Subject: Motorised ball launcher for the building kit

Hello,

We supply construction kits to a large toy manufacturer, who wants a motorised ball launcher in the range. Children from ten upward build it by hand, without tools, and take it apart again for other models. They lay in one ball and start it from the controller; it feeds and throws by itself. We plan 100,000 kits a year.

The ball is 52 mm across and weighs up to 12 g. It should land at least 0.5 m away on the floor on which the launcher stands, within 5 s of the start. Ready to throw, the launcher must fit a space 230 mm long, 200 mm wide and 220 mm high, without its lead, and weigh at most 320 g with the ball.

It must belong to the kit: an 8 mm grid, 4.9 mm round holes and cross-shaped axles 4.8 mm over the tips. Any motor unit will also drive our other models, so it must give 0.17 N m at 117 rpm, 0.5 N m stalled and 170 rpm unloaded.

The controller exists. Each port takes a six-pole modular plug, 9.65 x 6.6 mm with an offset latch. It gives 9 V for a motor and 4.3 V for a position sensor, and expects one count per degree of the output shaft.

It is used indoors at ordinary room humidity. Children will hold moving parts still, so a blocked motor must stay safe under EN IEC 62115.

Our customer reopens the price every January and expects about 3% off. We need to start at no more than 16 euros a kit ex works, without the controller, with room to come down. Processes and suppliers are up to you.

Kind regards

**Design reasoning**

**Gripping a 52 mm ball**

The throw sets the layout. The ball leaves some 150 mm above the floor and needs about 2.4 m/s to land 0.5 m away. That is only 0.5 x 0.012 x 2.4² = 0.035 J, so speed matters more than power. An elastic sling could store it, but it needs a cocking drive and a release, and stays loaded when a child stops it halfway. I choose two tyres that squeeze the ball.

The tyres are 56 mm across on axles 104 mm apart, so the gap is 48 mm and the ball is squeezed by nearly 4 mm. One tyre above the other, at the same launch height, would put the top at about 148 + 80 = 228 mm, over the 220 mm allowed. Side by side on upright axles they take 160 mm of width.

The ball lies on two rails, 40 mm between centres. The tyres' middles stand 5.8 and 7.3 mm above its centre, so they press it onto the rails. The rear leg is the shortest of three, which makes the track rise about 11 degrees toward the wheels. The ball then rests against the pusher by its own weight.

**One motor, a fast wheel and a slow pusher**

A second motor unit would add about 80 g to an estimated 246 g. That makes 326 g, over the limit, and it is the dearest item in the kit. So one motor does both jobs.

Upward, 36:12, 24:8 and 16:16 teeth give 9:1 to the left wheel. At 117 rpm its tread runs at pi x 0.056 x 1053 / 60 = 3.1 m/s. The right wheel idles. The ball rolls along it and leaves at half the tread speed, 1.5 m/s, which carries it only about 0.3 m.

I look at three ways to close that gap:
- Larger tyres would need to be about 87 mm, and the width becomes 48 + 2 x 87 = 222 mm, over 200.
- A 40:8 pair for the 24:8 gives 15:1, but needs 24 mm between axles where there are 16. The tread's pull also falls from 0.67 to 0.40 N before friction.
- Driving the right wheel too would give about 0.7 m. It needs a cross shaft with a bevel pair at each end, and its bearings.

The third is the real cure. I left it out of the base kit for the price, but the throw falls short without it, so it must go in before release. Its room and weight have to be worked out.

For the feed, two 12-tooth bevel gears turn the corner. Then 24:12, two 8-tooth idlers, 8:24 and 8:40 give 7.5:1 down. The crank turns at 117 / 7.5 = 15.6 rpm, or 3.8 s a turn. Its 20.4 mm radius moves the pusher 41 mm, which brings the ball to within 7 mm of the axle line, where both tyres already hold it. The crank sits below and ahead of the track, and a 15-hole beam serves as the rod, 112 mm between pins. With the same rod and the crank behind the pusher, the machine would be some 15 mm longer and would use up nearly all of the 230 mm.

Without friction the crank could push with 0.17 x 7.5 / 0.0204 = 62.5 N. The idlers overhang single holes, so I count on about 5 N, still to be tested. Moving 34 g of pusher, rod and ball up the slope takes 0.034 x 9.81 x (0.3 + 0.2) = 0.17 N.

Axles run straight in the beams' round holes, with 0.12 mm of play. In the cross beam alone the right wheel's axle could lean by nearly two degrees, so a 3-hole beam pinned below gives it a second hole, which holds it to about 0.8. One angle beam, the bridge, bears the motor's axle, the wheel idler and the step-up shaft, which keeps the tooth forces from spreading them far. A long pin and a spacer tie its free end to the left rail's packer.

**The motor unit**

A bought 9 V motor turns at 8600 rpm; 48:1 brings that to 179 rpm. At 8200 rpm it would be 171, with only 1 rpm to spare for the gears' drag. The faster winding has fewer turns of thinner wire, which keeps it at 4.5 ohms and its stall current at the 2 A for which the plugs are rated. Stalled, it gives 9 / 901 x 2 x 48 = 0.96 N m before losses, so the train must pass on 52% of that. At stall the output teeth carry 0.5 / 0.009 = 56 N. On a 5 mm face of module 0.9, with a form factor near 0.3, that is about 41 MPa, and a third of it at the rated torque. The nylon idler carries the same force, and conditioned PA6 yields at about 45 MPa, so its teeth have to be worked out more closely and may need a wider face. Acetal and nylon wheels alternate along the train.

The output gear runs on 9.6 mm journals in the shells, so it needs no bought bearings. A glass-filled nylon plate locates the motor and the tops of the two nearest spindles; one piece thus sets both fine centre distances. A 12-slit disc turns 15 times per output turn, and both edges of each slit give 15 x 12 x 2 = 360 counts.

The unit is pinned at two lugs 64 mm apart, which see 0.5 / 0.064 = 8 N each at stall. The six-core lead plugs in at the rear. Inside, the motor has a keyed plug, and a resettable fuse that holds 0.75 A and trips at 1.5 A stands against the 2 A stall current. At 117 rpm the motor draws 2 x (1 - 117 / 179) = 0.69 A. That is only 8% under what the fuse holds at room temperature, and beside a warm motor it holds less, so its rating has to be matched to the heat in the case.

**Pieces for 100,000 kits**

At 48 friction pins a kit I need 4.8 million a year, so everything of plastic is injection moulded. The price pushes me toward few shapes used often: one 15-hole beam serves nine times, as rails, guides, carriage, rod, gear support and cross beam.

Beams, rims and shells are ABS. Pins and axles are acetal, which springs and slides well. Most gears and the bushes are nylon. Nylon swells in room air, so its cross holes are moulded 0.7% small and the pieces are conditioned before they are fitted. Except in the bushes and the drum halves, cross holes grip at mid-depth and open toward both ends, which gives the mould its draft and lets a thumb push the axle out. The tyres are moulded elastomer, stretched onto the rims. The ball is two polypropylene halves with a 1.4 mm wall, welded at a step; it comes to about 10 g.

**Building it**

The motor unit arrives closed. The child builds the left side frame with the feed gears, presses the motor unit on from below and adds the left leg. The pusher drops in from above, and the right side closes it in. The deck with rails, bridge and wheel gears goes on top, then the wheels, the lead and the ball. Only pins and axles hold it, so it comes apart by hand. Four screws close the motor unit's case, but its drum halves are welded on outside the shells, so it is replaced whole.

**What holds and what doesn't**

- Throw of 0.5 m: missed, about 0.3 m.
- Throw within 5 s: met by calculation, at most one crank turn, 3.8 s at 117 rpm, and 0.2 s of flight.
- Ball of 52 mm and up to 12 g: it fits; whether the tyre's small pull draws it through the gap is to be tested.
- Space: met without the right wheel's drive, about 207 x 161 x 198 mm with the crank's whole turn included.
- Mass of 320 g: met without that drive, on an estimate of 246 g; the pieces may come out nearer 280 g, which still fits.
- Kit grid, holes and axles: met, with an 8 mm pitch, 4.9 mm holes and axles 4.78 mm over the tips.
- Building without tools: no step of the child's needs one, but the force to press several pins home at once, and to pull them out again, is to be tested.
- Controller plug and one count per degree: met, with a 9.65 x 6.6 mm plug with offset latch, and 360 counts a turn.
- Unloaded speed of 170 rpm: 179 by the ratio; to be tested, since gear drag takes some of the 9 rpm to spare.
- Torque of 0.17 and 0.5 N m: to be tested, since it hangs on gear losses, at stall on the nylon idler's teeth and in a long run on the fuse.
- Room humidity: provided for by conditioning the nylon; fits to be tested.
- Blocked motor under EN IEC 62115: to be tested with the fuse.
- Held pusher safe for a child's finger: missed, until the slip clutch is worked out.
- 16 euros and 3% a year: not costed. One motor, repeated shapes and plain bearings serve it; the second driven wheel and the slip clutch cost extra, as will whatever spares the motor's axle and the 36:12 mesh, so the kit has to be costed with all of them before we quote.

Weak spots remain. Without a slip clutch, a held pusher loads the feed's small gears. It can also squeeze a child's finger, with 62.5 N at mid-stroke before friction, and more at stall or near the stroke's ends. A slip clutch must go in before release. It has to pass the 5 x 0.0204 = 0.10 N m that I count on at the crank, and slip before it hurts a finger. Its place and its torque have to be worked out, and the squeeze has to be tested over the whole stroke. At stall the motor's axle sees about 56 MPa in shear, enough to twist acetal for good, and the 36:12 mesh may jump. The fuse limits how long that lasts, not the first peak. So the axle needs a stronger material or a torque limiter at the drum, and the mesh needs stiffer support; I still have to work out both. The model doesn't yet have the changes due before release: its right wheel still idles, its feed has no slip clutch, and nothing spares the motor's axle and that mesh.

design.py (build123d, millimetres) builds the pieces and their assembly, and ends with product, the parts list, where each made piece names the folder of its shop programs. Its other words: bodies: what moves as one, the first standing still; joins: how the copies of a body hold; joints: a tree, each at 0 in the pose drawn; loose: taken away before the rest moves; flexible: thin and springy; loops: pins that close a linkage; couples: gears, screws, belts and cables; cables: drawn only; order: each copy with the way it comes from, and how far; show: about six seconds of the product at work; bends: pressed aside as the other moves; yearly: how many are made in a year; spec: the ratings, loads, sizes and flows of such a product; drives: what moves each axis; tools: tool points with their payload. Part 1 of 2:

FILE: design.py
"""Ball launcher of studless kit pieces: one servo spins a tyre and cranks a pusher that feeds the ball."""
from functools import cache
from math import acos, atan2, cos, degrees, hypot, pi, radians, sin, sqrt, tan

from build123d import *


PITCH = 8
BEAM_WIDTH, BEAM_HEIGHT = 7.4, 7.8
HOLE_D, COUNTERBORE_D, COUNTERBORE_DEPTH = 4.9, 6.2, 0.8
POCKET_WIDTH, POCKET_DEPTH, EYE_D = 5.2, 3.1, 7.2
CROSS_D, CROSS_ARM = 4.72, 1.85  # at the middle: the tips grip, the flanks drive; cut to fit on trial shots
NYLON = 0.993  # nylon swells in room air: its cross holes and finest teeth are moulded smaller, and conditioned to size
AXLE_D, AXLE_ARM, AXLE_END, END_PLAY = 4.78, 1.86, 0.4, 0.1
DRAFT, POCKET_DRAFT = 0.6, 1

# Pins and bushes
PIN_D, PIN_BORE, PIN_SLOT = 4.7, 3.1, 1.0
SLOT_DEPTH, COLLAR_D, COLLAR_LENGTH, COLLAR_FLATS = 6.4, 5.9, 1.5, 5.4  # the flats leave room for the gate's scar
LIP_D, LIP_LEAD_IN, LIP_LAND, LIP_BACK = 5.3, 0.45, 0.1, 0.4  # about 10 N to push in and 13 N to pull out
RIB_D, RIB_WIDTH, RIB_SPACING = 4.98, 0.7, 3.4
WAIST_D, FLANGE_LENGTH, HALF_BUSH, NOTCH, NOTCH_DEPTH = 6.0, 1.2, 3.9, 1.6, 0.6

# Gears: module 1, 20 degree involute
MODULE, PRESSURE_ANGLE = 1, 20
ADDENDUM, DEDENDUM, THINNING, ROOT_ROUND = 0.85, 1.25, 0.17, 0.3  # in modules
PINION_DEDENDUM = 1.1  # leaves a wall round the cross hole
FACE, WEB, GEAR_RIM, GEAR_RIB = 3.8, 2.0, 1.3, 1.0
HUB_D, PINION_HUB_D = 6.8, 5.7
BEVEL_TEETH, BEVEL_BAND, BEVEL_THINNING, BEVEL_ADDENDUM = 12, 4.0, 0.25, 0.9
LARGE_BEVEL_TEETH, LARGE_BEVEL_DISH_D, LARGE_BEVEL_WEB = 36, 28, 1.8

# Wheel
RIM_D, RIM_WIDTH, RIM_FLANGE, SEAT_D, WELL_D, SEAT_FROM = 30.4, 20, 1.4, 28.4, 24.4, 5  # the tyre's bed
DISH = [(13.9, 10), (12.9, 9), (12.4, 6.4), (11, 5.4), (10.4, 1.6)]  # radius, height
BOSS_D, BOSS_BORE, BOSS_TOP = 11.6, 7.4, 4.4
VENTS, VENT_D, VENT_CIRCLE = 6, 3.2, 16.2
STUDS, STUD_D, STUD_DEPTH, VALVE_D = 10, 1.0, 0.4, 3
TYRE_D, TYRE_WIDTH, BLOCKS, BLOCK_WIDTH = 56, 26, 16, 5.2
TYRE_BORE = SEAT_D - 1  # stretched onto the rim, which drives it by that grip
SIDEWALL = [(15.6, 9.8), (17.4, 12.1), (19.8, 13)]  # arcs by three points: radius, height
CARCASS = [SIDEWALL[-1], (24.7, 7.6), (26.3, 1.3)]
TYRE_ROOM = [(19.4, 11.4), (23.5, 6.8), (25, 0)]
BEAD = [(14.2, 6.6), (16, 6.6), (17.4, 10.3)]
SHOULDER_BLOCK = [(20.2, 12.3), (24.2, 10.9), (24.7, 8), (23.9, 7.6), (20.2, 11.6)]
CROWN_BLOCK = [(24.3, 6.9), (26.8, 6.6), (28, 3.8), (28, -0.9), (25.6, -0.9)]
CENTRE_RIB_D, CENTRE_RIB = 55.4, 2.2

# Ball
BALL_D, BALL_SEAM = 52, 0.2
BALL_WALL, BALL_STEP = 1.4, 1.6
SEAM_NORMAL = (0.84, -0.52, -0.19)
DIMPLE_R, DIMPLE_DEPTH, DIMPLE_FROM_POLE, DIMPLE_TURN = 3, 0.2, 53, 122

# Servo, about its drum: y to the rear, z along the drum
WALL, SHELL_DRAFT, LEAD_IN = 1.2, 1, 0.3
DRUM_D, DRUM_HEIGHT, DRUM_EDGE, DRUM_POCKET_D = 24, 23.8, 0.6, 3.2
DRUM_STEP_D, DRUM_NOTCH, DRUM_WELL_D, DRUM_FLOOR = 20.6, 2.4, 21.8, (2.8, 3.8)  # the drum reaches into a well, which leaves room for the pins' lips
JOURNAL_D, RUNNING_PLAY, DISH_D, OUTPUT_WEB = 9.6, 0.2, 12.8, 2.2  # greased acetal in the shells' ABS bosses
DRUM_KEY, KEY_LENGTH, KEY_CORNER, KEY_SOCKET = 6.6, 3, 1, 3.6  # the socket leaves room for the gates' scars
NOSE_TOP, GEARBOX_TOP, BARREL_TOP = 6.5, 12, 20  # gearbox and barrel
NECK, NECK_R = (2, 24), 12.5
GEARBOX = [(-12, 16.3), (15, 16.3), (25, 64), (21, 96.5), (-12, 96.5)]
GEARBOX_CORNER, BARREL_R = 3, 19.5
LUG_X, FRONT_LUG, REAR_LUG = -2 * PITCH, range(1, 5), range(10, 13)  # their holes, in pitches behind the drum
GUSSET = [(-9.5, -2.3), (-18.2, 5.1), (-13, 9), (-13, 33), (-9.5, 33)]
# The train from the drum to the motor: module, teeth of the slower and of the faster wheel, centre distance
MESHES = [(0.9, 20, 13, 15.1), (0.9, 13, 10, 10.9), (0.7, 20, 10, 10.75), (0.6, 27, 9, 10.8), (0.4, 40, 30, 14), (0.4, 30, 10, 8)]
SHIFTS = {9: 0.3, 10: 0.4, 13: 0.3, 20: 0, 27: -0.3, 30: -0.4, 32: -0.4, 40: 0.4}  # profile shift by number of teeth
SERVO_ADDENDUM, SERVO_DEDENDUM, SERVO_THINNING, TRAIN_ANGLE = 0.95, 1.2, 0.08, 83
OUTPUT_PLANE, THIRD_PLANE, SECOND_PLANE, FIRST_PLANE, PINION_PLANE = (-2.5, 2.5), (3, 7.4), (-6.2, -3), (-8.9, -6.7), (-7.1, -4.9)
THIRD_HUB, SECOND_HUB, FIRST_HUB = (4, -6.3), (9, 2.4), (4.2, 5)  # diameter and end
THIRD_GROOVE, SECOND_GROOVE = (4.6, 8.6, 2.8), (4.2, 7.6, 3)  # coring: inner and outer diameter, depth
ENCODER_TEETH, DISC_D, DISC_PLANE, SLITS, SLIT_RADII = 32, 19.4, (-8.4, -7.5), 12, (7.4, 8.9)
SPINDLE_D, SPINDLE_BORE, SPINDLE_SEAT, SPINDLE_SLIP = 2, 2.1, 1.985, 2.12  # ISO 2338 pins
LONG_SPINDLE, SHORT_SPINDLE, FIRST_SPINDLE_FROM, FINE_SPINDLE_FROM = 20, 12, -12, -15.1
SPINDLE_BOSS_D, IDLER_BOSS_D, GEAR_FLOAT = 4, 5, 0.2
CAN_D, CAN_FROM, CAN_LENGTH, CAN_BOSS_D, CAN_BOSS, CAN_END = 24, -3, 21.5, 6, 1.4, 3.4
CAN_RING, CAN_PLAY, CAN_SCREWS, CAN_SCREW_D, CAN_SCREW_LENGTH, CAN_THREAD = 3, 0.2, 17, 2, 4, 3.1
PLATE_D, PLATE_THICKNESS, PLATE_SCREWS, PLATE_SCREW_LENGTH, PLATE_EAR, PILOT_PLAY = 22, 1.5, 29, 9.5, 5.2, 0.05
TAB_ANGLES, TAB_Z, TAB_LENGTH, TAB_HEIGHT = (147, 119), 13, 2, 2  # from the train's line
SCREWS = [(-8.6, 19.7), (12.3, 19.7), (18.4, 48.5), (-8.6, 84)]
SCREW_D, SCREW_LENGTH, SCREW_BOSS_D, SCREW_HOLE, SCREW_PILOT = 2.2, 16, 4.8, 2.7, 1.8
SCREW_SEAT, RECESS_D = 9.8, 4.6
BOARD_X, BOARD_Y, BOARD_WIDTH, BOARD_HEIGHT, BOARD_THICKNESS, BOARD_PLAY = 6.2, 90, 23, 20.6, 1.6, 0.2
SOCKET_X, SOCKET_WIDTH, SOCKET_HEIGHT, SOCKET_LENGTH = 7.7, 13.2, 12, 13.4
PLUG_WIDTH, PLUG_HEIGHT, PLUG_LENGTH, PLUG_DEPTH = 9.65, 6.6, 19, 10  # six-pole modular plug
PLUG_PLAY, LATCH_X, LATCH_WIDTH = 0.2, 3.1, 2.8
LATCH = [(0, 1), (0.6, 1), (2, 8.2), (1.3, 8.2), (1.3, 10.2), (2.4, 16), (1.8, 16), (0.8, 10.2), (0.8, 7), (0, 1.8)]  # above the plug, back from its nose
LATCH_CHANNEL = [(0, 0), (2.1, 0), (2.1, 8.4), (1.5, 8.4), (1.5, PLUG_DEPTH), (0, PLUG_DEPTH)]
HEADER, HEADER_X, HEADER_MOUTH, HEADER_PINS, HEADER_PITCH = (5.9, 4.8, 7.6), -1.3, -0.25, -6.5, 2  # JST PH, side entry
MOTOR_PLUG_NOSE, MOTOR_PLUG_GRIP, MOTOR_PLUG_KEY, FRICTION_LOCK = (4.7, 3.4, 4.85), (5.8, 4.5, 2), 1, 0.06  # JST PHR-2
FORK_WIDTH, FORK_HEIGHT, FORK_LENGTH, FORK_GAP, FORK_REACH = 6, 4.6, 5.5, 2, 3.1
COVER_HEIGHT, COVER_FROM, COVER_FLANGE, COVER_PLAY, COVER_GRIP, COVER_LAND = 15, 58, 19.4, 0.1, 0.06, 3
COVER_RIBS, COVER_RIB_D = range(-16, 33, 8), 1.8
WIRE_D, WIRE_RADII, WIRE_ANGLE, WIRE_Z = 1, (16.2, 14.4), 60, 7  # the motor's leads on their way round the can
LEAD_THICKNESS, LEAD_ON_FLOOR = 2.5, [(0, 175), (10, 215)]
REAR_Y, SOCKET_Y = GEARBOX[-1][1], BOARD_Y + BOARD_THICKNESS

# The grid. Lanes are the cross beam's holes from the left, rows count back from it, levels up from it.
MIDDLE = 7.5
LEFT_LEG, LEFT_WHEEL, LUG, MOTOR, LEFT_RAIL, SIDE, LEFT_SLIDE, CENTRE, RIGHT_SLIDE, RIGHT_RAIL, RIGHT_LEG, RIGHT_WHEEL = 0, 1, 2, 4, 5, 6, 7, 8, 9, 10, 11, 14
CRANK_ROW, COUNTER_ROW, STEP_UP_ROW, MOTOR_ROW, UPRIGHT_ROW, POST_ROW, LAST_ROW, TAIL_ROW = -4, -1, 2, 4, 6, 12, 14, 16
HANGER_ROWS, BEARER_ROW, FINGER_ROW, REAR_LEG_ROW = (7, 10), 8, 9, 17
RAILS, DECK, UPPER, LOWER, GUIDE, PINIONS, SUPPORT, SERVO, FINGER = 1, 0, -1, -2, -3, -5, -6, -9, 3
LARGE_BEVEL, BEARERS, CRADLE, REAR_FOOT = -3.75, -7, -8, -11
LEFT_FOOT, RIGHT_FOOT = -14, -13
LEFT_TYRE, RIGHT_TYRE, LEFT_AXLE, RIGHT_AXLE = 38, 39.5, 25, 37.5  # their middles above the cross beam's
CRANK_ANGLE, RIGHT_WHEEL_ANGLE = 22, 75
CRANK_PIN = (2.5 * PITCH, -0.5 * PITCH)  # on the large gear
ROD_HOLES = 15

X, Y, Z = Vector(1, 0, 0), Vector(0, 1, 0), Vector(0, 0, 1)


def polar(radius, angle):
    return radius * cos(radians(angle)), radius * sin(radians(angle))


def level(z):
    return Plane.XY.offset(z)


def mirrored(points):
    """A half section and its image below the middle plane, as one run."""
    return [*points, *[(r, -z) for r, z in reversed(points) if z]]


# ---------------------------------------------------------------- beams

@cache
def cross(diameter=CROSS_D, arm=CROSS_ARM):
    with BuildSketch() as section:
        Rectangle(2 * diameter, arm)
        Rectangle(arm, 2 * diameter)
        Circle(diameter / 2, mode=Mode.INTERSECT)
    return section.sketch


def lean(height, draft=DRAFT):
    return height * tan(radians(draft))


@cache
def cross_bore(depth, size):
    """A cross hole grips in its middle and opens toward both ends, so that a thumb can push the axle through."""
    mouth = cross(CROSS_D + 2 * lean(depth), CROSS_ARM + 2 * lean(depth))
    with BuildPart() as part:
        loft([level(-depth) * mouth, cross(size * CROSS_D, size * CROSS_ARM), level(depth) * mouth], ruled=True)
    return part.part


def cross_hole(at=(0, 0), depth=BEAM_HEIGHT / 2, size=1):
    with Locations(at):
        add(cross_bore(depth, size), mode=Mode.SUBTRACT)


@cache
def pin_hole():
    top, floor = BEAM_HEIGHT / 2, BEAM_HEIGHT / 2 - COUNTERBORE_DEPTH
    half = [(HOLE_D / 2 + lean(floor), floor), (COUNTERBORE_D / 2, floor), (COUNTERBORE_D / 2 + lean(COUNTERBORE_DEPTH, POCKET_DRAFT), top), (0, top)]
    with BuildPart() as part:
        with BuildSketch(Plane.XZ):
            Polygon(*mirrored([*half[::-1], (HOLE_D / 2, 0)]), align=None)
        revolve(axis=Axis.Z)
    return part.part


def pin_holes(places):
    """Cuts pin holes with a counterbore at each end."""
    with Locations(*places):
        add(pin_hole(), mode=Mode.SUBTRACT)


def bar_outline(start, end):
    with BuildSketch() as outline:
        with Locations((Vector(start) + Vector(end)) / 2):
            SlotCenterToCenter((Vector(end) - Vector(start)).length, BEAM_WIDTH, rotation=degrees(atan2(end[1] - start[1], end[0] - start[0])))
    return outline.sketch


@cache
def pocket():
    """The waisted pocket between two holes that lie along x."""
    with BuildPart() as part:
        with BuildSketch(level(BEAM_HEIGHT / 2)):
            Rectangle(PITCH, POCKET_WIDTH)
        extrude(amount=-POCKET_DEPTH, taper=POCKET_DRAFT)
        with Locations(*[(x, 0, (BEAM_HEIGHT - POCKET_DEPTH) / 2) for x in (-PITCH / 2, PITCH / 2)]):
            Cone(EYE_D / 2 + lean(POCKET_DEPTH, POCKET_DRAFT), EYE_D / 2, POCKET_DEPTH, mode=Mode.SUBTRACT)
    return part.part


def pockets(run, faces=(0, 180)):
    """Cuts pockets between the neighbouring holes of a run, in the top (0) and the bottom face (180)."""
    with Locations(*[Location((Vector(a) + Vector(b)) / 2, 0 if a[1] == b[1] else 90) * Rot(face, 0, 0) for a, b in zip(run, run[1:]) for face in faces]):
        add(pocket(), mode=Mode.SUBTRACT)


def beam_holes(long, short=1):
    """Hole centres from the end of the short leg round the corner to the end of the long one."""
    return [(0, n * PITCH) for n in range(short - 1, 0, -1)] + [(n * PITCH, 0) for n in range(long)]


def beam(long, short=1, keyed_end=False):
    holes = beam_holes(long, short)
    with BuildPart() as part:
        extrude(bar_outline((0, 0), holes[-1]), BEAM_HEIGHT / 2, both=True, taper=DRAFT)
        if short > 1:
            extrude(bar_outline((0, 0), holes[0]), BEAM_HEIGHT / 2, both=True, taper=DRAFT)
        pockets(holes)
        pin_holes(holes[:-1] if keyed_end else holes)
        if keyed_end:
            cross_hole(holes[-1])
    return part.part


def make_beam_3():
    return beam(3)


def make_beam_7():
    return beam(7)


def make_beam_9():
    return beam(9)


def make_beam_11():
    return beam(11)


def make_beam_15():
    return beam(15)


def make_angle_beam_3x5():
    return beam(5, 3)


def make_angle_beam_2x4():
    return beam(4, 2, keyed_end=True)


def make_cross_block():
    """A pin hole along x at the origin, and a cross hole along z one pitch along y."""
    with BuildPart() as part:
        with BuildSketch():
            with Locations((0, PITCH)):
                Circle(BEAM_HEIGHT / 2)
            Rectangle(BEAM_HEIGHT, 2 * PITCH)
        extrude(amount=BEAM_HEIGHT / 2, both=True, taper=DRAFT)
        with BuildSketch(Plane.YZ):
            with Locations((PITCH, 0)):
                SlotCenterToCenter(2 * PITCH, BEAM_HEIGHT - 0.1)
        extrude(amount=PITCH, both=True, mode=Mode.INTERSECT)
        pin_holes([Location((0, 0, 0), (0, 90, 0))])
        cross_hole((0, PITCH))
        for side in (1, -1):
            with BuildSketch(level(side * BEAM_HEIGHT / 2)):
                with Locations((0, PITCH / 2 + 0.1)):
                    Rectangle(POCKET_WIDTH, 1.1)
            extrude(amount=-side * POCKET_DEPTH, taper=POCKET_DRAFT, mode=Mode.SUBTRACT)
    return part.part


# ---------------------------------------------------------------- pins, axles, bushes

def pin_end(holes, friction):
    """One end of a pin, from the middle of the collar up: a tube that ends in two springy legs, whose lips ramp into a hole and out of it."""
    tip = holes * PITCH - END_PLAY
    crest = tip - LIP_LEAD_IN - LIP_LAND
    with BuildPart() as part:
        with BuildSketch(Plane.XZ):
            Polygon((PIN_BORE / 2, 0), (PIN_D / 2, 0), (PIN_D / 2, crest - LIP_BACK), (LIP_D / 2, crest), (LIP_D / 2, crest + LIP_LAND), (PIN_D / 2, tip), (PIN_BORE / 2, tip), align=None)
        revolve(axis=Axis.Z)
        with BuildSketch():  # the lips fall away toward the slot, where the legs can't give
            SlotOverall(LIP_D + 0.1, PIN_D + 0.1, rotation=90)
        extrude(amount=tip, mode=Mode.INTERSECT)
        with BuildSketch():
            Circle(COLLAR_D / 2)
            Rectangle(2 * COLLAR_D, COLLAR_FLATS, mode=Mode.INTERSECT)
            Circle(PIN_BORE / 2, mode=Mode.SUBTRACT)
        extrude(amount=COLLAR_LENGTH / 2)
        if friction:
            with BuildSketch(level(COLLAR_LENGTH / 2)):
                with GridLocations(0, RIB_SPACING, 1, 2):
                    Rectangle(2 * RIB_D, RIB_WIDTH)
                Circle(RIB_D / 2, mode=Mode.INTERSECT)
                Circle(PIN_BORE / 2 + 0.3, mode=Mode.SUBTRACT)
            extrude(amount=crest - LIP_BACK - COLLAR_LENGTH)
        with Locations((0, 0, tip)):
            Box(2 * LIP_D, PIN_SLOT, 2 * SLOT_DEPTH, mode=Mode.SUBTRACT)
    return part.part


def axle_length(low, high):
    """A length of cross axle with lead-ins at its ends."""
    with BuildPart() as part:
        extrude(level(low) * cross(AXLE_D, AXLE_ARM), high - low)
        with BuildSketch(Plane.XZ):
            for end, way in ((low, 1), (high, -1)):
                Polygon((AXLE_D / 2 - AXLE_END, end), (AXLE_D, end), (AXLE_D, end + way * (AXLE_D / 2 + AXLE_END)), align=None)
        revolve(axis=Axis.Z, mode=Mode.SUBTRACT)
    return part.part


def pin(holes_above, friction):
    with BuildPart() as part:
        add(pin_end(holes_above, friction))
        add(pin_end(1, friction), rotation=(180, 0, 0))
    return part.part


def axle_pin(friction):
    """The pin points up, the axle down."""
    with BuildPart() as part:
        add(pin_end(1, friction))
        add(axle_length(END_PLAY - PITCH, 0))
        with Locations((0, 0, -END_PLAY)):
            Cylinder(COLLAR_D / 2, COLLAR_LENGTH / 2 + END_PLAY, align=(Align.CENTER, Align.CENTER, Align.MIN))
    return part.part


def make_friction_pin():
    return pin(1, friction=True)


def make_long_pin():
    return pin(2, friction=True)


def make_smooth_pin():
    return pin(1, friction=False)


def make_axle_pin():
    return axle_pin(friction=True)


def make_smooth_axle_pin():
    return axle_pin(friction=False)


def axle(holes):
    half = holes * PITCH / 2 - END_PLAY
    return axle_length(-half, half)


def make_axle_2():
    return axle(2)


def make_axle_3():
    return axle(3)


def make_axle_4():
    return axle(4)


def make_axle_6():
    return axle(6)


def make_axle_12():
    return axle(12)


def make_tail_hub():
    """A cross hole along z, and a length of axle along y."""
    with BuildPart() as part:
        with BuildSketch():
            Circle(BEAM_HEIGHT / 2)
        extrude(amount=BEAM_HEIGHT / 2, both=True, taper=DRAFT)
        add(axle_length(BEAM_WIDTH / 2 - 1, 1.5 * PITCH - END_PLAY), rotation=(-90, 0, 0))
        cross_hole()
    return part.part


def bush_notches():
    with BuildPart() as part:
        with BuildSketch(level(BEAM_HEIGHT / 2)):
            with PolarLocations(BEAM_WIDTH / 2 + NOTCH / 2 - NOTCH_DEPTH, 4, start_angle=45):
                Circle(NOTCH / 2)
        extrude(amount=-FLANGE_LENGTH - 0.2)
    return part.part


def bush(length, notched):
    with BuildPart() as part:
        with BuildSketch(Plane.XZ):
            Polygon(*mirrored([(0, length / 2), (BEAM_WIDTH / 2 - 0.3, length / 2), (BEAM_WIDTH / 2, length / 2 - 0.3),
                               (BEAM_WIDTH / 2, length / 2 - FLANGE_LENGTH), (WAIST_D / 2, length / 2 - FLANGE_LENGTH - 0.1)]), align=None)
        revolve(axis=Axis.Z)
        extrude(cross(NYLON * CROSS_D, NYLON * CROSS_ARM), length, both=True, mode=Mode.SUBTRACT)  # the thin wall springs, so it grips over its whole length
        if notched:
            add(bush_notches(), mode=Mode.SUBTRACT)
            Box(2 * BEAM_WIDTH, PIN_SLOT, length / 2, mode=Mode.SUBTRACT)
    return part.part


def make_bush():
    return bush(BEAM_HEIGHT, notched=True)


def make_half_bush():
    return bush(HALF_BUSH, notched=False)


# ---------------------------------------------------------------- gears

def toothed(teeth, module=MODULE, thinning=THINNING, addendum=ADDENDUM, dedendum=DEDENDUM, shift=0):
    """The outline of an involute gear with a tooth on +x. Below the base circle the flank runs toward the centre; the roots are fully rounded."""
    pitch_r = module * teeth / 2
    base_r = pitch_r * cos(radians(PRESSURE_ANGLE))
    root_r, tip_r = pitch_r + (shift - dedendum) * module, pitch_r + (shift + addendum) * module
    round_r = root_r + ROOT_ROUND * module
    start_r = max(base_r, round_r)

    def half_angle(r):
        roll = [tan(a) - a for a in (radians(PRESSURE_ANGLE), acos(min(base_r / r, 1)))]
        return degrees((pi / 2 + 2 * shift * tan(radians(PRESSURE_ANGLE)) - thinning) / teeth + roll[0] - roll[1])

    flank = [(r, half_angle(r)) for r in (start_r, (start_r + tip_r) / 2, tip_r)]
    root, step = half_angle(start_r), 360 / teeth
    edges = []
    for n in range(teeth):
        middle = n * step
        for side in (-1, 1):
            edges.append(Edge.make_three_point_arc(*[polar(r, middle + side * a) for r, a in flank]))
            if start_r > round_r:
                edges.append(Edge.make_line(polar(round_r, middle + side * root), polar(start_r, middle + side * root)))
        edges.append(Edge.make_line(polar(tip_r, middle - flank[-1][1]), polar(tip_r, middle + flank[-1][1])))
        edges.append(Edge.make_three_point_arc(polar(round_r, middle + root), polar(root_r, middle + step / 2), polar(round_r, middle + step - root)))
    face = Face(Wire(edges))
    return face if face.normal_at().Z > 0 else -face


def gear_holes(teeth):
    """Pin holes of the large gears, half a pitch off their axes."""
    steps = {24: [(1, 1)], 40: [(1, 1), (3, 1), (1, 3)]}[teeth]
    return [(sx * a * PITCH / 2, sy * b * PITCH / 2) for a, b in steps for sx in (1, -1) for sy in (1, -1)]


def webbed_gear(teeth):
    inside_r = MODULE * teeth / 2 - DEDENDUM - GEAR_RIM
    holes = gear_holes(teeth)
    with BuildPart() as part:
        extrude(toothed(teeth), FACE / 2, both=True)
        with BuildSketch(level(WEB / 2), level(-FACE / 2)):
            Circle(inside_r)
            Rectangle(2 * teeth, GEAR_RIB, mode=Mode.SUBTRACT)
            Rectangle(GEAR_RIB, 2 * teeth, mode=Mode.SUBTRACT)
        extrude(amount=(FACE - WEB) / 2, mode=Mode.SUBTRACT)
        Cylinder(HUB_D / 2, BEAM_HEIGHT)
        with Locations(*holes):
            Cylinder(HUB_D / 2, BEAM_HEIGHT - 2 * COUNTERBORE_DEPTH)
        pin_holes(holes)
        cross_hole(size=NYLON)
    return part.part


def make_gear_8():
    with BuildPart() as part:
        extrude(toothed(8, dedendum=PINION_DEDENDUM), FACE / 2, both=True)
        Cylinder(PINION_HUB_D / 2, BEAM_HEIGHT)
        cross_hole(size=NYLON)
    return part.part


def make_gear_16():
    with BuildPart() as part:
        extrude(toothed(16), FACE / 2, both=True)
        Cylinder(HUB_D / 2, BEAM_HEIGHT)
        with PolarLocations(HUB_D / 2 + 1.2, 4, start_angle=45):
            Hole(1.1)
        cross_hole()
    return part.part


def make_gear_24():
    return webbed_gear(24)


def make_gear_40():
    return webbed_gear(40)


def double_bevel(teeth):
    """Adds a straight band of teeth, and on each side teeth that run in at 45 degrees."""
    heel = toothed(teeth, thinning=BEVEL_THINNING, addendum=BEVEL_ADDENDUM)
    toe = heel.scale(1 - (BEAM_HEIGHT - BEVEL_BAND) / (MODULE * teeth))
    loft([level(-BEAM_HEIGHT / 2) * toe, level(-BEVEL_BAND / 2) * heel, level(BEVEL_BAND / 2) * heel, level(BEAM_HEIGHT / 2) * toe], ruled=True)


def make_bevel_gear():
    with BuildPart() as part:
        double_bevel(BEVEL_TEETH)
        cross_hole(size=NYLON)
    return part.part


def make_bevel_gear_36():
    with BuildPart() as part:
        double_bevel(LARGE_BEVEL_TEETH)
        with BuildSketch(level(LARGE_BEVEL_WEB / 2), level(-BEAM_HEIGHT / 2)):
            Circle(LARGE_BEVEL_DISH_D / 2)
            Circle(HUB_D / 2, mode=Mode.SUBTRACT)
            for turn in (45, 135):
                Rectangle(2 * LARGE_BEVEL_DISH_D, GEAR_RIB, rotation=turn, mode=Mode.SUBTRACT)
        extrude(amount=(BEAM_HEIGHT - LARGE_BEVEL_WEB) / 2, mode=Mode.SUBTRACT)
        with PolarLocations(PITCH, 4):
            Hole(HOLE_D / 2)
        cross_hole(size=NYLON)
    return part.part


# ---------------------------------------------------------------- wheel and ball

def make_rim():
    top = RIM_WIDTH / 2
    outside = [(WELL_D / 2, SEAT_FROM - 1.4), (SEAT_D / 2, SEAT_FROM), (SEAT_D / 2, top - RIM_FLANGE), (RIM_D / 2, top - RIM_FLANGE), (RIM_D / 2, top)]
    hub = [(BOSS_D / 2 + 0.1, DISH[-1][1]), (BOSS_D / 2, BOSS_TOP), (BOSS_BORE / 2, BOSS_TOP), (BOSS_BORE / 2 - 0.1, DISH[-1][1]), (0, DISH[-1][1])]
    with BuildPart() as part:
        with BuildSketch(Plane.XZ):
            Polygon(*mirrored(outside + DISH + hub), align=None)
        revolve(axis=Axis.Z)
        with Locations(polar(BOSS_D / 2 + 0.6, 30)):
            Cylinder(VALVE_D / 2, 2 * BOSS_TOP)
            with Locations((0, 0, BOSS_TOP), (0, 0, -BOSS_TOP)):
                Cylinder(STUD_D / 2, 2 * STUD_DEPTH, mode=Mode.SUBTRACT)
        with PolarLocations(VENT_CIRCLE / 2, VENTS):
            Hole(VENT_D / 2)
        with Locations((0, 0, BOSS_TOP), (0, 0, -BOSS_TOP)):
            with PolarLocations((BOSS_D + BOSS_BORE) / 4, STUDS):
                Cylinder(STUD_D / 2, 2 * STUD_DEPTH, mode=Mode.SUBTRACT)
        cross_hole()
    return part.part


def tyre_room():
    """The air space, which is open toward the rim."""
    with BuildPart() as part:
        with BuildSketch(Plane.XZ):
            with BuildLine():
                Polyline((0, 0), (0, BEAD[0][1]), *BEAD[1:], TYRE_ROOM[0])
                ThreePointArc(*TYRE_ROOM)
                Line(TYRE_ROOM[-1], (0, 0))
            make_face()
            mirror(about=Plane.XZ)
        revolve(axis=Axis.Z)
    return part.part


def make_tyre():
    """The tread blocks of the two sides alternate, and meet in the centre rib."""
    flange = RIM_WIDTH / 2 - RIM_FLANGE
    with BuildPart() as blocks:
        with BuildSketch(Plane.XZ):
            Polygon(*SHOULDER_BLOCK, align=None)
            Polygon(*CROWN_BLOCK, align=None)
        extrude(amount=BLOCK_WIDTH / 2, both=True)
        Cylinder(TYRE_D / 2, 2 * TYRE_WIDTH, mode=Mode.INTERSECT)
    with BuildPart() as part:
        with BuildSketch(Plane.XZ):
            with BuildLine():
                Polyline(CARCASS[-1], (CENTRE_RIB_D / 2, CENTRE_RIB / 2), (CENTRE_RIB_D / 2, 0), (TYRE_BORE / 2, 0), (TYRE_BORE / 2, flange), (SIDEWALL[0][0] - 0.1, flange), SIDEWALL[0])
                ThreePointArc(*SIDEWALL)
                ThreePointArc(*CARCASS)
            make_face()
            mirror(about=Plane.XZ)
        revolve(axis=Axis.Z)
        add([Rot(0, 0, (n + side / 2) * 360 / BLOCKS) * Rot(180 * side, 0, 0) * lug for n in range(BLOCKS) for side in (0, 1) for lug in blocks.solids()])
        add(tyre_room(), mode=Mode.SUBTRACT)
    return part.part


def ball_half(lip):
    """A hemisphere whose rim has the inner (lip 1) or the outer (lip -1) half of a stepped weld joint."""
    outer, inner, step = BALL_D / 2, BALL_D / 2 - BALL_WALL, BALL_D / 2 - BALL_WALL / 2
    seam, root = (sqrt(outer ** 2 - BALL_SEAM ** 2), BALL_SEAM), (sqrt(inner ** 2 - BALL_STEP ** 2), BALL_STEP)
    with BuildPart() as part:
        with BuildSketch(Plane.XZ):
            with BuildLine():
                RadiusArc((0, outer), seam, outer)
                Polyline(seam, (outer - BALL_SEAM, 0), (step, 0), (step, -lip * BALL_STEP), *([(inner, -BALL_STEP)] if lip > 0 else []), root)
                RadiusArc(root, (0, inner), -inner)
                Line((0, inner), (0, outer))
            make_face()
        revolve(axis=Axis.Z)
        if lip > 0:
            with Locations(Rot(0, 0, DIMPLE_TURN) * Rot(0, DIMPLE_FROM_POLE, 0) * Pos(0, 0, outer + DIMPLE_R - DIMPLE_DEPTH)):
                Sphere(DIMPLE_R, rotation=(90, 0, 0), mode=Mode.SUBTRACT)
    return part.part


def make_ball_half_with_lip():
    return ball_half(1)


def make_ball_half_with_step():
    return ball_half(-1)


# ---------------------------------------------------------------- servo

SPACINGS = [spacing for *_, spacing in MESHES]
DRUM_AT, IDLER_AT, THIRD_AT, SECOND_AT, FIRST_AT, FIRST_IDLER_AT, ROTOR_AT = [polar(sum(SPACINGS[:n]), TRAIN_ANGLE) for n in range(7)]
FINE_MODULE, _, ROTOR_TEETH, _ = MESHES[-1]
ENCODER_SPACING = FINE_MODULE * (ENCODER_TEETH + ROTOR_TEETH) / 2
ENCODER_AT = polar(sum(SPACINGS) + ENCODER_SPACING, TRAIN_ANGLE)
PLATE_SCREWS_AT = [Vector(ROTOR_AT) + polar(PLATE_SCREWS / 2, TRAIN_ANGLE + turn) for turn in (90, -90)]
PLATE_FROM = CAN_FROM - PLATE_THICKNESS
DRUM_FROM = PITCH - BEAM_HEIGHT / 2 + COUNTERBORE_DEPTH  # the face behind which a pin's lips spring out
# Each spindle: place, lower end, length, and the lower and upper end of its wheel. The motor plate holds the tops of the two fine ones.
SPINDLES = [(IDLER_AT, -SHORT_SPINDLE / 2, SHORT_SPINDLE, OUTPUT_PLANE),
            (THIRD_AT, -LONG_SPINDLE / 2, LONG_SPINDLE, (THIRD_HUB[1], THIRD_PLANE[1])),
            (SECOND_AT, -LONG_SPINDLE / 2, LONG_SPINDLE, (SECOND_PLANE[0], THIRD_PLANE[1])),
            (FIRST_AT, FIRST_SPINDLE_FROM, LONG_SPINDLE, (FIRST_PLANE[0], FIRST_HUB[1]))]
FINE_SPINDLES = [(FIRST_IDLER_AT, FIRST_PLANE[0]), (ENCODER_AT, DISC_PLANE[0])]


def prism(outline, height, start=0):
    """Adds a drafted upright body on an outline."""
    extrude(level(start) * outline, height, dir=(0, 0, 1), taper=SHELL_DRAFT)


def gearbox_outline(inset):
    with BuildSketch() as outline:
        Polygon(*GEARBOX, align=None)
        fillet(outline.vertices(), GEARBOX_CORNER)
        if inset:
            offset(amount=-inset)
    return outline.sketch


def shell_body(inset):
    """Nose, gearbox and motor barrel above the parting plane: the outside, or with an inset the room."""
    with BuildSketch() as nose:
        with BuildLine():
            flank = degrees(acos((DRUM_D / 2 - NECK_R) / hypot(*NECK)))
            way = degrees(atan2(NECK[1], NECK[0]))
            front = [polar(DRUM_D / 2 - inset, way + a) for a in (flank, 180, -flank)]
            back = [Vector(NECK) + polar(NECK_R - inset, way + a) for a in (-flank, flank)]
            ThreePointArc(*front)
            Polyline(front[2], *back, front[0])
        make_face()
    with BuildPart() as part:
        prism(nose.sketch, NOSE_TOP - inset)
        prism(gearbox_outline(inset), GEARBOX_TOP - inset)
        post(ROTOR_AT, 2 * (BARREL_R - inset), BARREL_TOP - inset, 0, SHELL_DRAFT)
    return part.part


def post(at, diameter, tip, foot, draft=DRAFT, mode=Mode.ADD):
    """A round post or hole that has its diameter at the foot and narrows toward the tip."""
    radii = [diameter / 2, diameter / 2 - lean(abs(tip - foot), draft)]
    with Locations(Vector(at) + Z * (tip + foot) / 2):
        Cone(*(radii if tip > foot else radii[::-1]), abs(tip - foot), mode=mode)


def lead_in(at, diameter, mouth, inward):
    """Chamfers the mouth of a hole that runs up (1) or down (-1) from that height."""
    post(at, diameter + 2 * LEAD_IN, mouth + inward * 1.5 * LEAD_IN, mouth, 45, Mode.SUBTRACT)


def lug_holes(lug):
    return [(LUG_X, n * PITCH) for n in lug]


def lug_web():
    """Joins the rear lug to the wall; its outer face leans out, since the core forms it."""
    wall, start = GEARBOX[-1][0], REAR_LUG[0] * PITCH
    with BuildPart() as part:
        with BuildSketch(Plane.XZ.offset(-start)):
            Polygon((wall - 0.4, 0), (wall + 1, 0), (wall + 1, PITCH + POCKET_DEPTH), (wall - 0.6, PITCH + POCKET_DEPTH), align=None)
        extrude(amount=REAR_Y - GEARBOX_CORNER - start, dir=Y)
    return part.part


def drum_well(wall=0):
    """The well in which a drum half turns, or with a wall the cup round it."""
    floor = DRUM_FLOOR[1] - wall
    with BuildPart() as part:
        post(DRUM_AT, DRUM_WELL_D + 2 * wall + 2 * lean(NOSE_TOP - floor), floor, NOSE_TOP)
    return part.part


def shell_room():
    with BuildPart() as part:
        add(shell_body(WALL))
        add(drum_well(DRUM_FLOOR[1] - DRUM_FLOOR[0]), mode=Mode.SUBTRACT)
    return part.part


def spindle_seats(side):
    """Place, mouth and floor of each seat in the upper (side 1) or lower (-1) shell, from the parting plane."""
    if side > 0:
        return [(at, wheel[1] + GEAR_FLOAT, low + length + GEAR_FLOAT) for at, low, length, wheel in SPINDLES]
    return [(at, GEAR_FLOAT - wheel[0], -low) for at, low, _, wheel in SPINDLES] + [(at, GEAR_FLOAT - face, -FINE_SPINDLE_FROM) for at, face in FINE_SPINDLES]


def shell_inside(side):
    """Bosses, ribs and seats of a shell, with its opening downward."""
    nose_roof, roof, barrel_roof = [top - WALL / 2 for top in (NOSE_TOP, GEARBOX_TOP, BARREL_TOP)]
    (_, idler_face, _), *seats = spindle_seats(side)
    with BuildSketch() as idler_boss:  # runs into the drum's well
        with Locations(polar(SPACINGS[0] - 1, TRAIN_ANGLE)):
            SlotCenterToCenter(2, IDLER_BOSS_D, rotation=TRAIN_ANGLE)
    with BuildPart() as part:
        post(DRUM_AT, JOURNAL_D + 2 * WALL, OUTPUT_WEB / 2 + GEAR_FLOAT, DRUM_FLOOR[1])
        extrude(level(nose_roof) * idler_boss.sketch, nose_roof - idler_face, dir=(0, 0, -1), taper=DRAFT)
        for at in SCREWS:
            post(at, SCREW_BOSS_D, 0, roof)
        for at, mouth, floor in seats:
            foot = roof if floor <= GEARBOX_TOP else barrel_roof
            post(at, SPINDLE_BOSS_D + 2 * lean(foot - mouth), mouth, foot)
        with Locations(*[(BOARD_X + way * BOARD_WIDTH / 2, BOARD_Y + BOARD_THICKNESS / 2, roof) for way in (1, -1)]):
            Box(3.2, BOARD_THICKNESS + 3.2, 2.8, align=(Align.CENTER, Align.CENTER, Align.MAX))
        if side > 0:
            post(ROTOR_AT, CAN_D + 2 * (CAN_PLAY + WALL), CAN_FROM + CAN_LENGTH - CAN_RING, barrel_roof)
        else:
            for at in SCREWS:
                post(at, RECESS_D + 2, SCREW_SEAT - WALL, roof)
            for at in PLATE_SCREWS_AT:
                post(at, 2 * SCREW_D + 2 * lean(barrel_roof + PLATE_FROM), -PLATE_FROM, barrel_roof)
            with BuildSketch(level(barrel_roof)):  # a web ties the plate's bosses to the barrel
                with Locations(ROTOR_AT):
                    Rectangle(WALL, 2 * BARREL_R - 1.5 * WALL, rotation=TRAIN_ANGLE)
            extrude(amount=roof - barrel_roof, taper=DRAFT)
    return part.part


def cover_opening():
    with BuildPart() as part:
        with BuildSketch():
            with Locations((SOCKET_X, REAR_Y)):
                Rectangle(SOCKET_WIDTH + 2 * WALL + 1, 3 * WALL)
        extrude(amount=COVER_HEIGHT / 2 + COVER_PLAY, taper=3 * SHELL_DRAFT)
    return part.part


def shell_holes(side):
    """Cuts the blind holes and slots that open to the inside. The spindles are pressed into the lower shell and slip into the upper one."""
    seat_d = SPINDLE_SLIP if side > 0 else SPINDLE_SEAT
    for at, mouth, floor in spindle_seats(side):
        with Locations((*at, (mouth + floor) / 2)):
            Cylinder(seat_d / 2, floor - mouth, mode=Mode.SUBTRACT)
        lead_in(at, seat_d, mouth, 1)
    with BuildSketch(level((BOARD_HEIGHT + BOARD_PLAY) / 2)) as slot:
        with Locations((BOARD_X, BOARD_Y + BOARD_THICKNESS / 2)):
            Rectangle(BOARD_WIDTH + BOARD_PLAY, BOARD_THICKNESS + BOARD_PLAY)
    extrude(slot.sketch, -2, taper=-10, mode=Mode.SUBTRACT)
    add(cover_opening(), mode=Mode.SUBTRACT)
    if side > 0:
        post(ROTOR_AT, CAN_D + 2 * CAN_PLAY, BARREL_TOP - WALL, CAN_FROM + CAN_LENGTH - CAN_RING, mode=Mode.SUBTRACT)
        lead_in(ROTOR_AT, CAN_D + 2 * CAN_PLAY, CAN_FROM + CAN_LENGTH - CAN_RING, 1)
        for at in SCREWS:
            post(at, SCREW_PILOT, GEARBOX_TOP - 1.5 * WALL, 0, mode=Mode.SUBTRACT)
    else:
        for at in PLATE_SCREWS_AT:
            post(at, SCREW_PILOT, PLATE_SCREW_LENGTH - CAN_FROM + 1.5, -PLATE_FROM, mode=Mode.SUBTRACT)


def shell(side):
    """Both shells are drawn opening downward; the lower one is then mirrored."""
    front, rear = lug_holes(FRONT_LUG), lug_holes(REAR_LUG)
    with BuildSketch() as gusset:
        Polygon(*GUSSET[::-1], align=None)
    with BuildPart() as part:
        add(shell_body(0))
        extrude(bar_outline(front[0], front[-1]), BEAM_HEIGHT / 2, taper=DRAFT)
        prism(gusset.sketch, BEAM_HEIGHT / 2)
        extrude(level(PITCH) * bar_outline(rear[0], rear[-1]), BEAM_HEIGHT / 2, both=True, taper=DRAFT)
        add(lug_web())
        post(IDLER_AT, IDLER_BOSS_D, NOSE_TOP + 1, NOSE_TOP - WALL / 2)
        if side < 0:
            post(FIRST_AT, IDLER_BOSS_D + WALL, WALL - FIRST_SPINDLE_FROM, GEARBOX_TOP - WALL / 2)
        add(shell_room(), mode=Mode.SUBTRACT)
        add(shell_inside(side))
        add(drum_well(), mode=Mode.SUBTRACT)
        shell_holes(side)
        pin_holes(front + [(*at, PITCH) for at in rear])
        pockets(front, faces=[0])
        pockets([(*at, PITCH) for at in rear])
        Hole((JOURNAL_D + RUNNING_PLAY) / 2)
        if side < 0:
            for at in SCREWS:
                post(at, SCREW_HOLE, GEARBOX_TOP, 0, mode=Mode.SUBTRACT)
                post(at, RECESS_D, SCREW_SEAT, GEARBOX_TOP, mode=Mode.SUBTRACT)
            mirror(about=Plane.XY, mode=Mode.REPLACE)
    return part.part


def make_upper_shell():
    return shell(1)


def make_lower_shell():
    return shell(-1)


def socket_tunnel():
    """Grips the socket on a short land at the flange, and opens to the rear."""
    land_end = REAR_Y - WALL - COVER_PLAY - 1.2 + COVER_LAND
    with BuildPart() as part:
        with BuildSketch(Plane((SOCKET_X, land_end, 0), X, Y)) as land:
            Rectangle(SOCKET_WIDTH - COVER_GRIP, SOCKET_HEIGHT - COVER_GRIP)
        extrude(amount=2 * SOCKET_LENGTH, taper=-DRAFT)
        extrude(land.sketch, -2 * COVER_LAND)
    return part.part


def make_rear_cover():
    """A ribbed band round the barrel and a sleeve that is pressed onto the socket; the shells catch its flange."""
    half, flare = COVER_HEIGHT / 2, lean(COVER_HEIGHT / 2, SHELL_DRAFT)
    inside_y, outside_r = REAR_Y - WALL - COVER_PLAY, BARREL_R + COVER_PLAY + WALL
    with BuildSketch() as reach:
        with Locations((SOCKET_X, COVER_FROM)):
            Rectangle(2 * BARREL_R, 3 * BARREL_R, align=(Align.MIN, Align.MIN))
    with BuildSketch() as sleeve:
        with Locations((SOCKET_X, inside_y)):
            Rectangle(SOCKET_WIDTH + 2 * WALL + 0.2, SOCKET_Y + SOCKET_LENGTH - inside_y, align=(Align.CENTER, Align.MIN))
            Rectangle(COVER_FLANGE, 1.2, align=(Align.CENTER, Align.MAX))
    with BuildPart() as part:
        prism(gearbox_outline(-COVER_PLAY - WALL), half)
        post(ROTOR_AT, 2 * outside_r, half, 0, SHELL_DRAFT)
        for angle in COVER_RIBS:
            post(Vector(ROTOR_AT) + polar(outside_r - 0.2, angle), COVER_RIB_D, half, 0, SHELL_DRAFT)
        extrude(level(half) * gearbox_outline(-COVER_PLAY - flare), half, dir=(0, 0, -1), taper=SHELL_DRAFT, mode=Mode.SUBTRACT)
        post(ROTOR_AT, 2 * (BARREL_R + COVER_PLAY + flare), 0, half, SHELL_DRAFT, Mode.SUBTRACT)
        extrude(reach.sketch, half, taper=SHELL_DRAFT, mode=Mode.INTERSECT)
        prism(sleeve.sketch, half)
        mirror(about=Plane.XY)
        add(socket_tunnel(), mode=Mode.SUBTRACT)
    return part.part


def drum_key():
    with BuildSketch() as key:
        RectangleRounded(DRUM_KEY, DRUM_KEY, KEY_CORNER)
    return key.sketch


def make_drum_half():
    under, top = NOSE_TOP + GEAR_FLOAT, DRUM_HEIGHT / 2
    with BuildPart() as part:
        post((0, 0), DRUM_D, top, under, SHELL_DRAFT)
        fillet(part.edges().sort_by(Axis.Z)[-1], DRUM_EDGE)
        post((0, 0), DRUM_STEP_D, DRUM_FROM, under)
        with BuildSketch(level(DRUM_FROM)):
            with PolarLocations(DRUM_STEP_D / 2, 4):
                Rectangle(HOLE_D / 2, DRUM_NOTCH)
        extrude(amount=under - DRUM_FROM, mode=Mode.SUBTRACT)
        pin_holes([(*polar(PITCH, angle), PITCH) for angle in range(0, 360, 90)])
        for angle in range(45, 360, 90):
            post(polar(PITCH - 0.5, angle), DRUM_POCKET_D, under, top, POCKET_DRAFT, Mode.SUBTRACT)
        extrude(level(DRUM_FROM) * drum_key(), KEY_SOCKET, mode=Mode.SUBTRACT)
        chamfer(part.faces().sort_by(Axis.Z)[0].inner_wires()[0].edges(), 2 * LEAD_IN)
        cross_hole(depth=top)
    return part.part


def servo_teeth(teeth, module, plane):
    """Adds a wheel's teeth between two heights."""
    outline = toothed(teeth, module, SERVO_THINNING, SERVO_ADDENDUM, SERVO_DEDENDUM, SHIFTS[teeth])
    extrude(level(plane[0]) * outline, plane[1] - plane[0])


def toothing(mesh, fast, plane, size=1):
    """Adds the teeth of the slower (0) or faster (1) wheel of a mesh."""
    servo_teeth(mesh[1 + fast], size * mesh[0], plane)


def hub(diameter, low, high):
    with Locations((0, 0, (low + high) / 2)):
        Cylinder(diameter / 2, high - low)


def groove(inner_d, outer_d, depth, face, inward):
    """Cores a wheel out from a face, upward (1) or downward (-1)."""
    with BuildSketch(level(face)) as ring:
        Circle(outer_d / 2)
        Circle(inner_d / 2, mode=Mode.SUBTRACT)
    extrude(ring.sketch, inward * depth, taper=DRAFT, mode=Mode.SUBTRACT)


def spindle_bore(low):
    """A straight bore with a lead-in at the end that meets the spindle first."""
    Hole(SPINDLE_BORE / 2)
    lead_in((0, 0), SPINDLE_BORE, low, 1)


def spacer_hub(diameter, end, root):
    """Adds a hub that only keeps a wheel in its plane; its bore opens toward the end and bears no load."""
    post((0, 0), diameter, end, root)
    post((0, 0), SPINDLE_BORE + 2 * lean(abs(end - root)), root, end, mode=Mode.SUBTRACT)

def make_output_gear():
    """Runs on its own journals and carries the axle; the drum halves sit on its two square keys."""
    with BuildPart() as part:
        toothing(MESHES[0], 0, (0, OUTPUT_PLANE[1]))
        post((0, 0), DISH_D, OUTPUT_WEB / 2, OUTPUT_PLANE[1], mode=Mode.SUBTRACT)
        post((0, 0), JOURNAL_D, DRUM_FROM, OUTPUT_WEB / 2)
        chamfer(part.edges().sort_by(Axis.Z)[-1], LEAD_IN)
        extrude(level(DRUM_FROM) * drum_key(), KEY_LENGTH)
        chamfer(part.faces().sort_by(Axis.Z)[-1].edges(), LEAD_IN)
        mirror(about=Plane.XY)
        cross_hole(depth=DRUM_HEIGHT / 2)
    return part.part


def make_output_idler():
    with BuildPart() as part:
        toothing(MESHES[1], 0, OUTPUT_PLANE)
        spindle_bore(OUTPUT_PLANE[0])
    return part.part


def make_third_gear():
    with BuildPart() as part:
        toothing(MESHES[1], 1, (OUTPUT_PLANE[0], THIRD_PLANE[0]))
        toothing(MESHES[2], 0, THIRD_PLANE)
        spacer_hub(*THIRD_HUB, OUTPUT_PLANE[0])
        groove(*THIRD_GROOVE, THIRD_PLANE[1], -1)
        spindle_bore(THIRD_HUB[1])
    return part.part


def make_second_gear():
    with BuildPart() as part:
        toothing(MESHES[2], 1, (SECOND_HUB[1], THIRD_PLANE[1]))
        post((0, 0), SECOND_HUB[0] + 2 * lean(SECOND_HUB[1] - SECOND_PLANE[1]), SECOND_HUB[1], SECOND_PLANE[1])
        toothing(MESHES[3], 0, SECOND_PLANE)
        groove(*SECOND_GROOVE, SECOND_PLANE[0], 1)
        spindle_bore(SECOND_PLANE[0])
    return part.part


def make_first_gear():
    pinion_top = SECOND_PLANE[1] + GEAR_FLOAT
    with BuildPart() as part:
        toothing(MESHES[3], 1, (FIRST_PLANE[1], pinion_top))
        toothing(MESHES[4], 0, FIRST_PLANE)
        spacer_hub(*FIRST_HUB, pinion_top)
        spindle_bore(FIRST_PLANE[0])
    return part.part


def make_first_idler():
    with BuildPart() as part:
        toothing(MESHES[5], 0, (FIRST_PLANE[0], PINION_PLANE[1] - GEAR_FLOAT), size=NYLON)
        hub(SPINDLE_BOSS_D, FIRST_PLANE[0], PLATE_FROM - GEAR_FLOAT)
        spindle_bore(FIRST_PLANE[0])
    return part.part


def make_encoder_wheel():
    with BuildPart() as part:
        servo_teeth(ENCODER_TEETH, FINE_MODULE, (DISC_PLANE[1], PINION_PLANE[1] - GEAR_FLOAT))
        hub(DISC_D, *DISC_PLANE)
        hub(SPINDLE_BOSS_D, DISC_PLANE[1], PLATE_FROM - GEAR_FLOAT)
        with PolarLocations(sum(SLIT_RADII) / 2, SLITS):
            Box(SLIT_RADII[1] - SLIT_RADII[0], pi * sum(SLIT_RADII) / 2 / SLITS, 2 * DISC_D, mode=Mode.SUBTRACT)
        Hole(SPINDLE_BORE / 2)
        lead_in((0, 0), SPINDLE_BORE, PLATE_FROM - GEAR_FLOAT, -1)  # its spindle is pushed in from above
    return part.part


def make_motor_plate():
    """Pilots the motor's boss and the tops of the two fine spindles, so that one piece sets both centre distances. The train runs along x."""
    fine = [((-SPACINGS[-1], 0), SPINDLE_D + PILOT_PLAY), ((ENCODER_SPACING, 0), SPINDLE_SLIP + PILOT_PLAY)]  # the encoder's bears no load, and takes up the scatter
    with BuildPart() as part:
        with BuildSketch(level(PLATE_FROM)):
            Circle(PLATE_D / 2)
            SlotCenterToCenter(PLATE_SCREWS, PLATE_EAR, rotation=90)
            fillet(vertices().filter_by_position(Axis.Y, -PLATE_D / 2, PLATE_D / 2).filter_by(lambda corner: abs(corner.Y) > 1), 3)
        extrude(amount=PLATE_THICKNESS)
        Hole((CAN_BOSS_D + PILOT_PLAY) / 2)
        lead_in((0, 0), CAN_BOSS_D + PILOT_PLAY, CAN_FROM, -1)
        for spacing, screw_d in ((CAN_SCREWS, CAN_SCREW_D), (PLATE_SCREWS, SCREW_D)):
            with GridLocations(0, spacing, 1, 2):
                Hole(screw_d / 2 + 0.1)
        for at, diameter in fine:
            with Locations(at):
                Hole(diameter / 2)
            lead_in(at, diameter, PLATE_FROM, 1)
    return part.part


def make_motor_can():
    with BuildPart() as part:
        hub(CAN_D, CAN_FROM, CAN_FROM + CAN_LENGTH)
        hub(CAN_BOSS_D, CAN_FROM - CAN_BOSS, CAN_FROM)
        with Locations(*[Location((*polar(CAN_D / 2, angle), TAB_Z), angle) for angle in TAB_ANGLES]):
            Box(2 * TAB_LENGTH, 0.4, TAB_HEIGHT)
        with Locations((0, 0, CAN_FROM + CAN_END)):
            Cylinder(CAN_D / 2 - 3.3, CAN_LENGTH - CAN_END - WALL, align=(Align.CENTER, Align.CENTER, Align.MIN), mode=Mode.SUBTRACT)
        Hole(SPINDLE_D / 2 + 0.03)
        with Locations(*[(0, way * CAN_SCREWS / 2, CAN_FROM) for way in (1, -1)]):
            Cylinder(CAN_SCREW_D / 2, 2 * CAN_THREAD, mode=Mode.SUBTRACT)
    return part.part


def make_motor_rotor():
    with BuildPart() as part:
        hub(SPINDLE_D, PINION_PLANE[0], CAN_FROM + CAN_LENGTH - GEAR_FLOAT)
        hub(CAN_D - 7.4, CAN_FROM + CAN_END + GEAR_FLOAT, CAN_FROM + CAN_LENGTH - WALL - GEAR_FLOAT)
        toothing(MESHES[5], 1, PINION_PLANE)
    return part.part


def spindle(length):
    with BuildPart() as part:
        hub(SPINDLE_D, 0, length)
        chamfer(part.edges().filter_by(GeomType.CIRCLE), 0.2)
    return part.part


def make_long_spindle():
    return spindle(LONG_SPINDLE)


def make_short_spindle():
    return spindle(SHORT_SPINDLE)


def screw(shank, head):
    """A pan head with a cross recess on a shank, each given by its half section."""
    top = head[-1][1]
    with BuildPart() as part:
        with BuildSketch(Plane.XZ):
            Polygon((0, shank[0][1]), *shank, *head, (0, top), align=None)
        revolve(axis=Axis.Z)
        with Locations((0, 0, top)):
            Box(2.2, 0.5, 2, mode=Mode.SUBTRACT)
            Box(0.5, 2.2, 2, mode=Mode.SUBTRACT)
    return part.part


def tapping_screw(length):
    return screw([(0.2, -length), (SCREW_D / 2, 1.8 - length), (SCREW_D / 2, 0)], [(2.1, 0), (2.1, 1.1), (1.4, 1.8)])


def make_shell_screw():
    return tapping_screw(SCREW_LENGTH)


def make_plate_screw():
    return tapping_screw(PLATE_SCREW_LENGTH)


def make_motor_screw():
    return screw([(0.75, -CAN_SCREW_LENGTH), (CAN_SCREW_D / 2, 0.25 - CAN_SCREW_LENGTH), (CAN_SCREW_D / 2, 0)], [(2, 0), (2, 0.7), (1.2, 1.6)])


def make_encoder_board():
    with BuildPart() as part:
        Box(BOARD_WIDTH, BOARD_HEIGHT, BOARD_THICKNESS, align=(Align.CENTER, Align.CENTER, Align.MIN))
    return part.part


def make_optical_fork():
    with BuildPart() as part:
        Box(FORK_WIDTH, FORK_HEIGHT, FORK_LENGTH, align=(Align.CENTER, Align.CENTER, Align.MIN))
        with Locations((0, 0, FORK_LENGTH)):
            Box(2 * FORK_WIDTH, FORK_GAP, 2 * FORK_REACH, mode=Mode.SUBTRACT)
    return part.part


def make_socket():
    """The latch's channel ends in a ledge at the mouth."""
    with BuildPart() as part:
        Box(SOCKET_WIDTH, SOCKET_HEIGHT, SOCKET_LENGTH, align=(Align.CENTER, Align.CENTER, Align.MIN))
        chamfer(part.edges().group_by(Axis.Z)[-1], LEAD_IN)
        with Locations((0, 0, SOCKET_LENGTH)):
            Box(PLUG_WIDTH + PLUG_PLAY, PLUG_HEIGHT + PLUG_PLAY, 2 * PLUG_DEPTH, mode=Mode.SUBTRACT)
        with BuildSketch(Plane((LATCH_X, PLUG_HEIGHT / 2, SOCKET_LENGTH - PLUG_DEPTH), Y, X)):
            Polygon(*LATCH_CHANNEL, align=None)
        extrude(amount=LATCH_WIDTH / 2 + PLUG_PLAY, both=True, mode=Mode.SUBTRACT)
    return part.part


def make_plug():
    """The latch stands off centre and keys the plug; its lever reaches out of the socket."""
    with BuildPart() as part:
        Box(PLUG_WIDTH, PLUG_HEIGHT, PLUG_LENGTH, align=(Align.CENTER, Align.CENTER, Align.MIN))
        with BuildSketch(Plane((LATCH_X, PLUG_HEIGHT / 2, 0), Y, X)):
            Polygon(*LATCH, align=None)
        extrude(amount=LATCH_WIDTH / 2, both=True)
    return part.part


def motor_plug_nose(tight, mode):
    """Adds or cuts the plug's nose with the rib that keys it, below the header's mouth."""
    width, thickness, length = MOTOR_PLUG_NOSE
    Box(width + tight, thickness + tight, length, align=(Align.CENTER, Align.CENTER, Align.MAX), mode=mode)
    Box(MOTOR_PLUG_KEY, HEADER[1] / 2, length, align=(Align.CENTER, Align.MAX, Align.MAX), mode=mode)


def make_motor_header():
    with BuildPart() as part:
        Box(*HEADER, align=(Align.CENTER, Align.CENTER, Align.MAX))
        motor_plug_nose(0, Mode.SUBTRACT)
    return part.part


def make_motor_plug():
    with BuildPart() as part:
        Box(*MOTOR_PLUG_GRIP, align=(Align.CENTER, Align.CENTER, Align.MIN))
        motor_plug_nose(FRICTION_LOCK, Mode.ADD)
    return part.part


# ---------------------------------------------------------------- places

def grid(lane, row, height):
    return Vector(lane - MIDDLE, row, height) * PITCH


def along(at, long, holes):
    """The place of a beam: its first hole, the way of its length and of its holes."""
    return Plane(at, long, holes).location


def bent(corner, long, short):
    return Plane(corner, long, long.cross(short)).location


def block(pin_hole, pin_axis, toward):
    return Plane(pin_hole, pin_axis, pin_axis.cross(toward)).location


def on_axis(at, axis, turn=0):
    """The place of a round piece. Angles about x count from y, those about z from x."""
    start = Plane(at, Y if axis.X else X, X if axis.X else Z if axis.Z else Y).location * Rot(0, 0, turn)
    return start if axis.X + axis.Y + axis.Z > 0 else start * Rot(180, 0, 0)


def pins(way, *holes):
    """Pins whose collar lies on the face of each hole that looks that way, and whose top end points that way."""
    return [on_axis(grid(*hole) + way * PITCH / 2, way, 90) for hole in holes]


def meshed(angle, teeth, mate_teeth, toward):
    """The angle at which a gear's gap faces the tooth of its neighbour, as seen from that neighbour."""
    return toward + 180 + (180 - (angle - toward) * teeth) / mate_teeth


# Crank and slider
CRANK_AT = grid(LEFT_SLIDE, CRANK_ROW, SUPPORT)
CRANK = on_axis(CRANK_AT, X, CRANK_ANGLE)
CRANK_R, ROD_LENGTH = hypot(*CRANK_PIN), (ROD_HOLES - 1) * PITCH
BIG_END = (CRANK * Pos(*CRANK_PIN, 2 * PITCH)).position
SMALL_END = grid(RIGHT_SLIDE, 0, PINIONS)
SMALL_END += Y * (BIG_END.Y + sqrt(ROD_LENGTH ** 2 - (SMALL_END.Z - BIG_END.Z) ** 2))
SLID = SMALL_END.Y - POST_ROW * PITCH
OFFSET = (PINIONS - SUPPORT) * PITCH
STROKE = [CRANK_AT.Y + sqrt((ROD_LENGTH + way * CRANK_R) ** 2 - OFFSET ** 2) - SMALL_END.Y for way in (-1, 1)]


def slid(lane, row, height):
    return grid(lane, row, height) + Y * SLID


# The ball lies on the rails' inner edges, against the finger
BALL_Z = RAILS * PITCH + BEAM_HEIGHT / 2 + sqrt((BALL_D / 2) ** 2 - ((RIGHT_RAIL - MIDDLE) * PITCH - BEAM_WIDTH / 2) ** 2)
FINGER_TIP = slid(CENTRE, FINGER_ROW, FINGER)
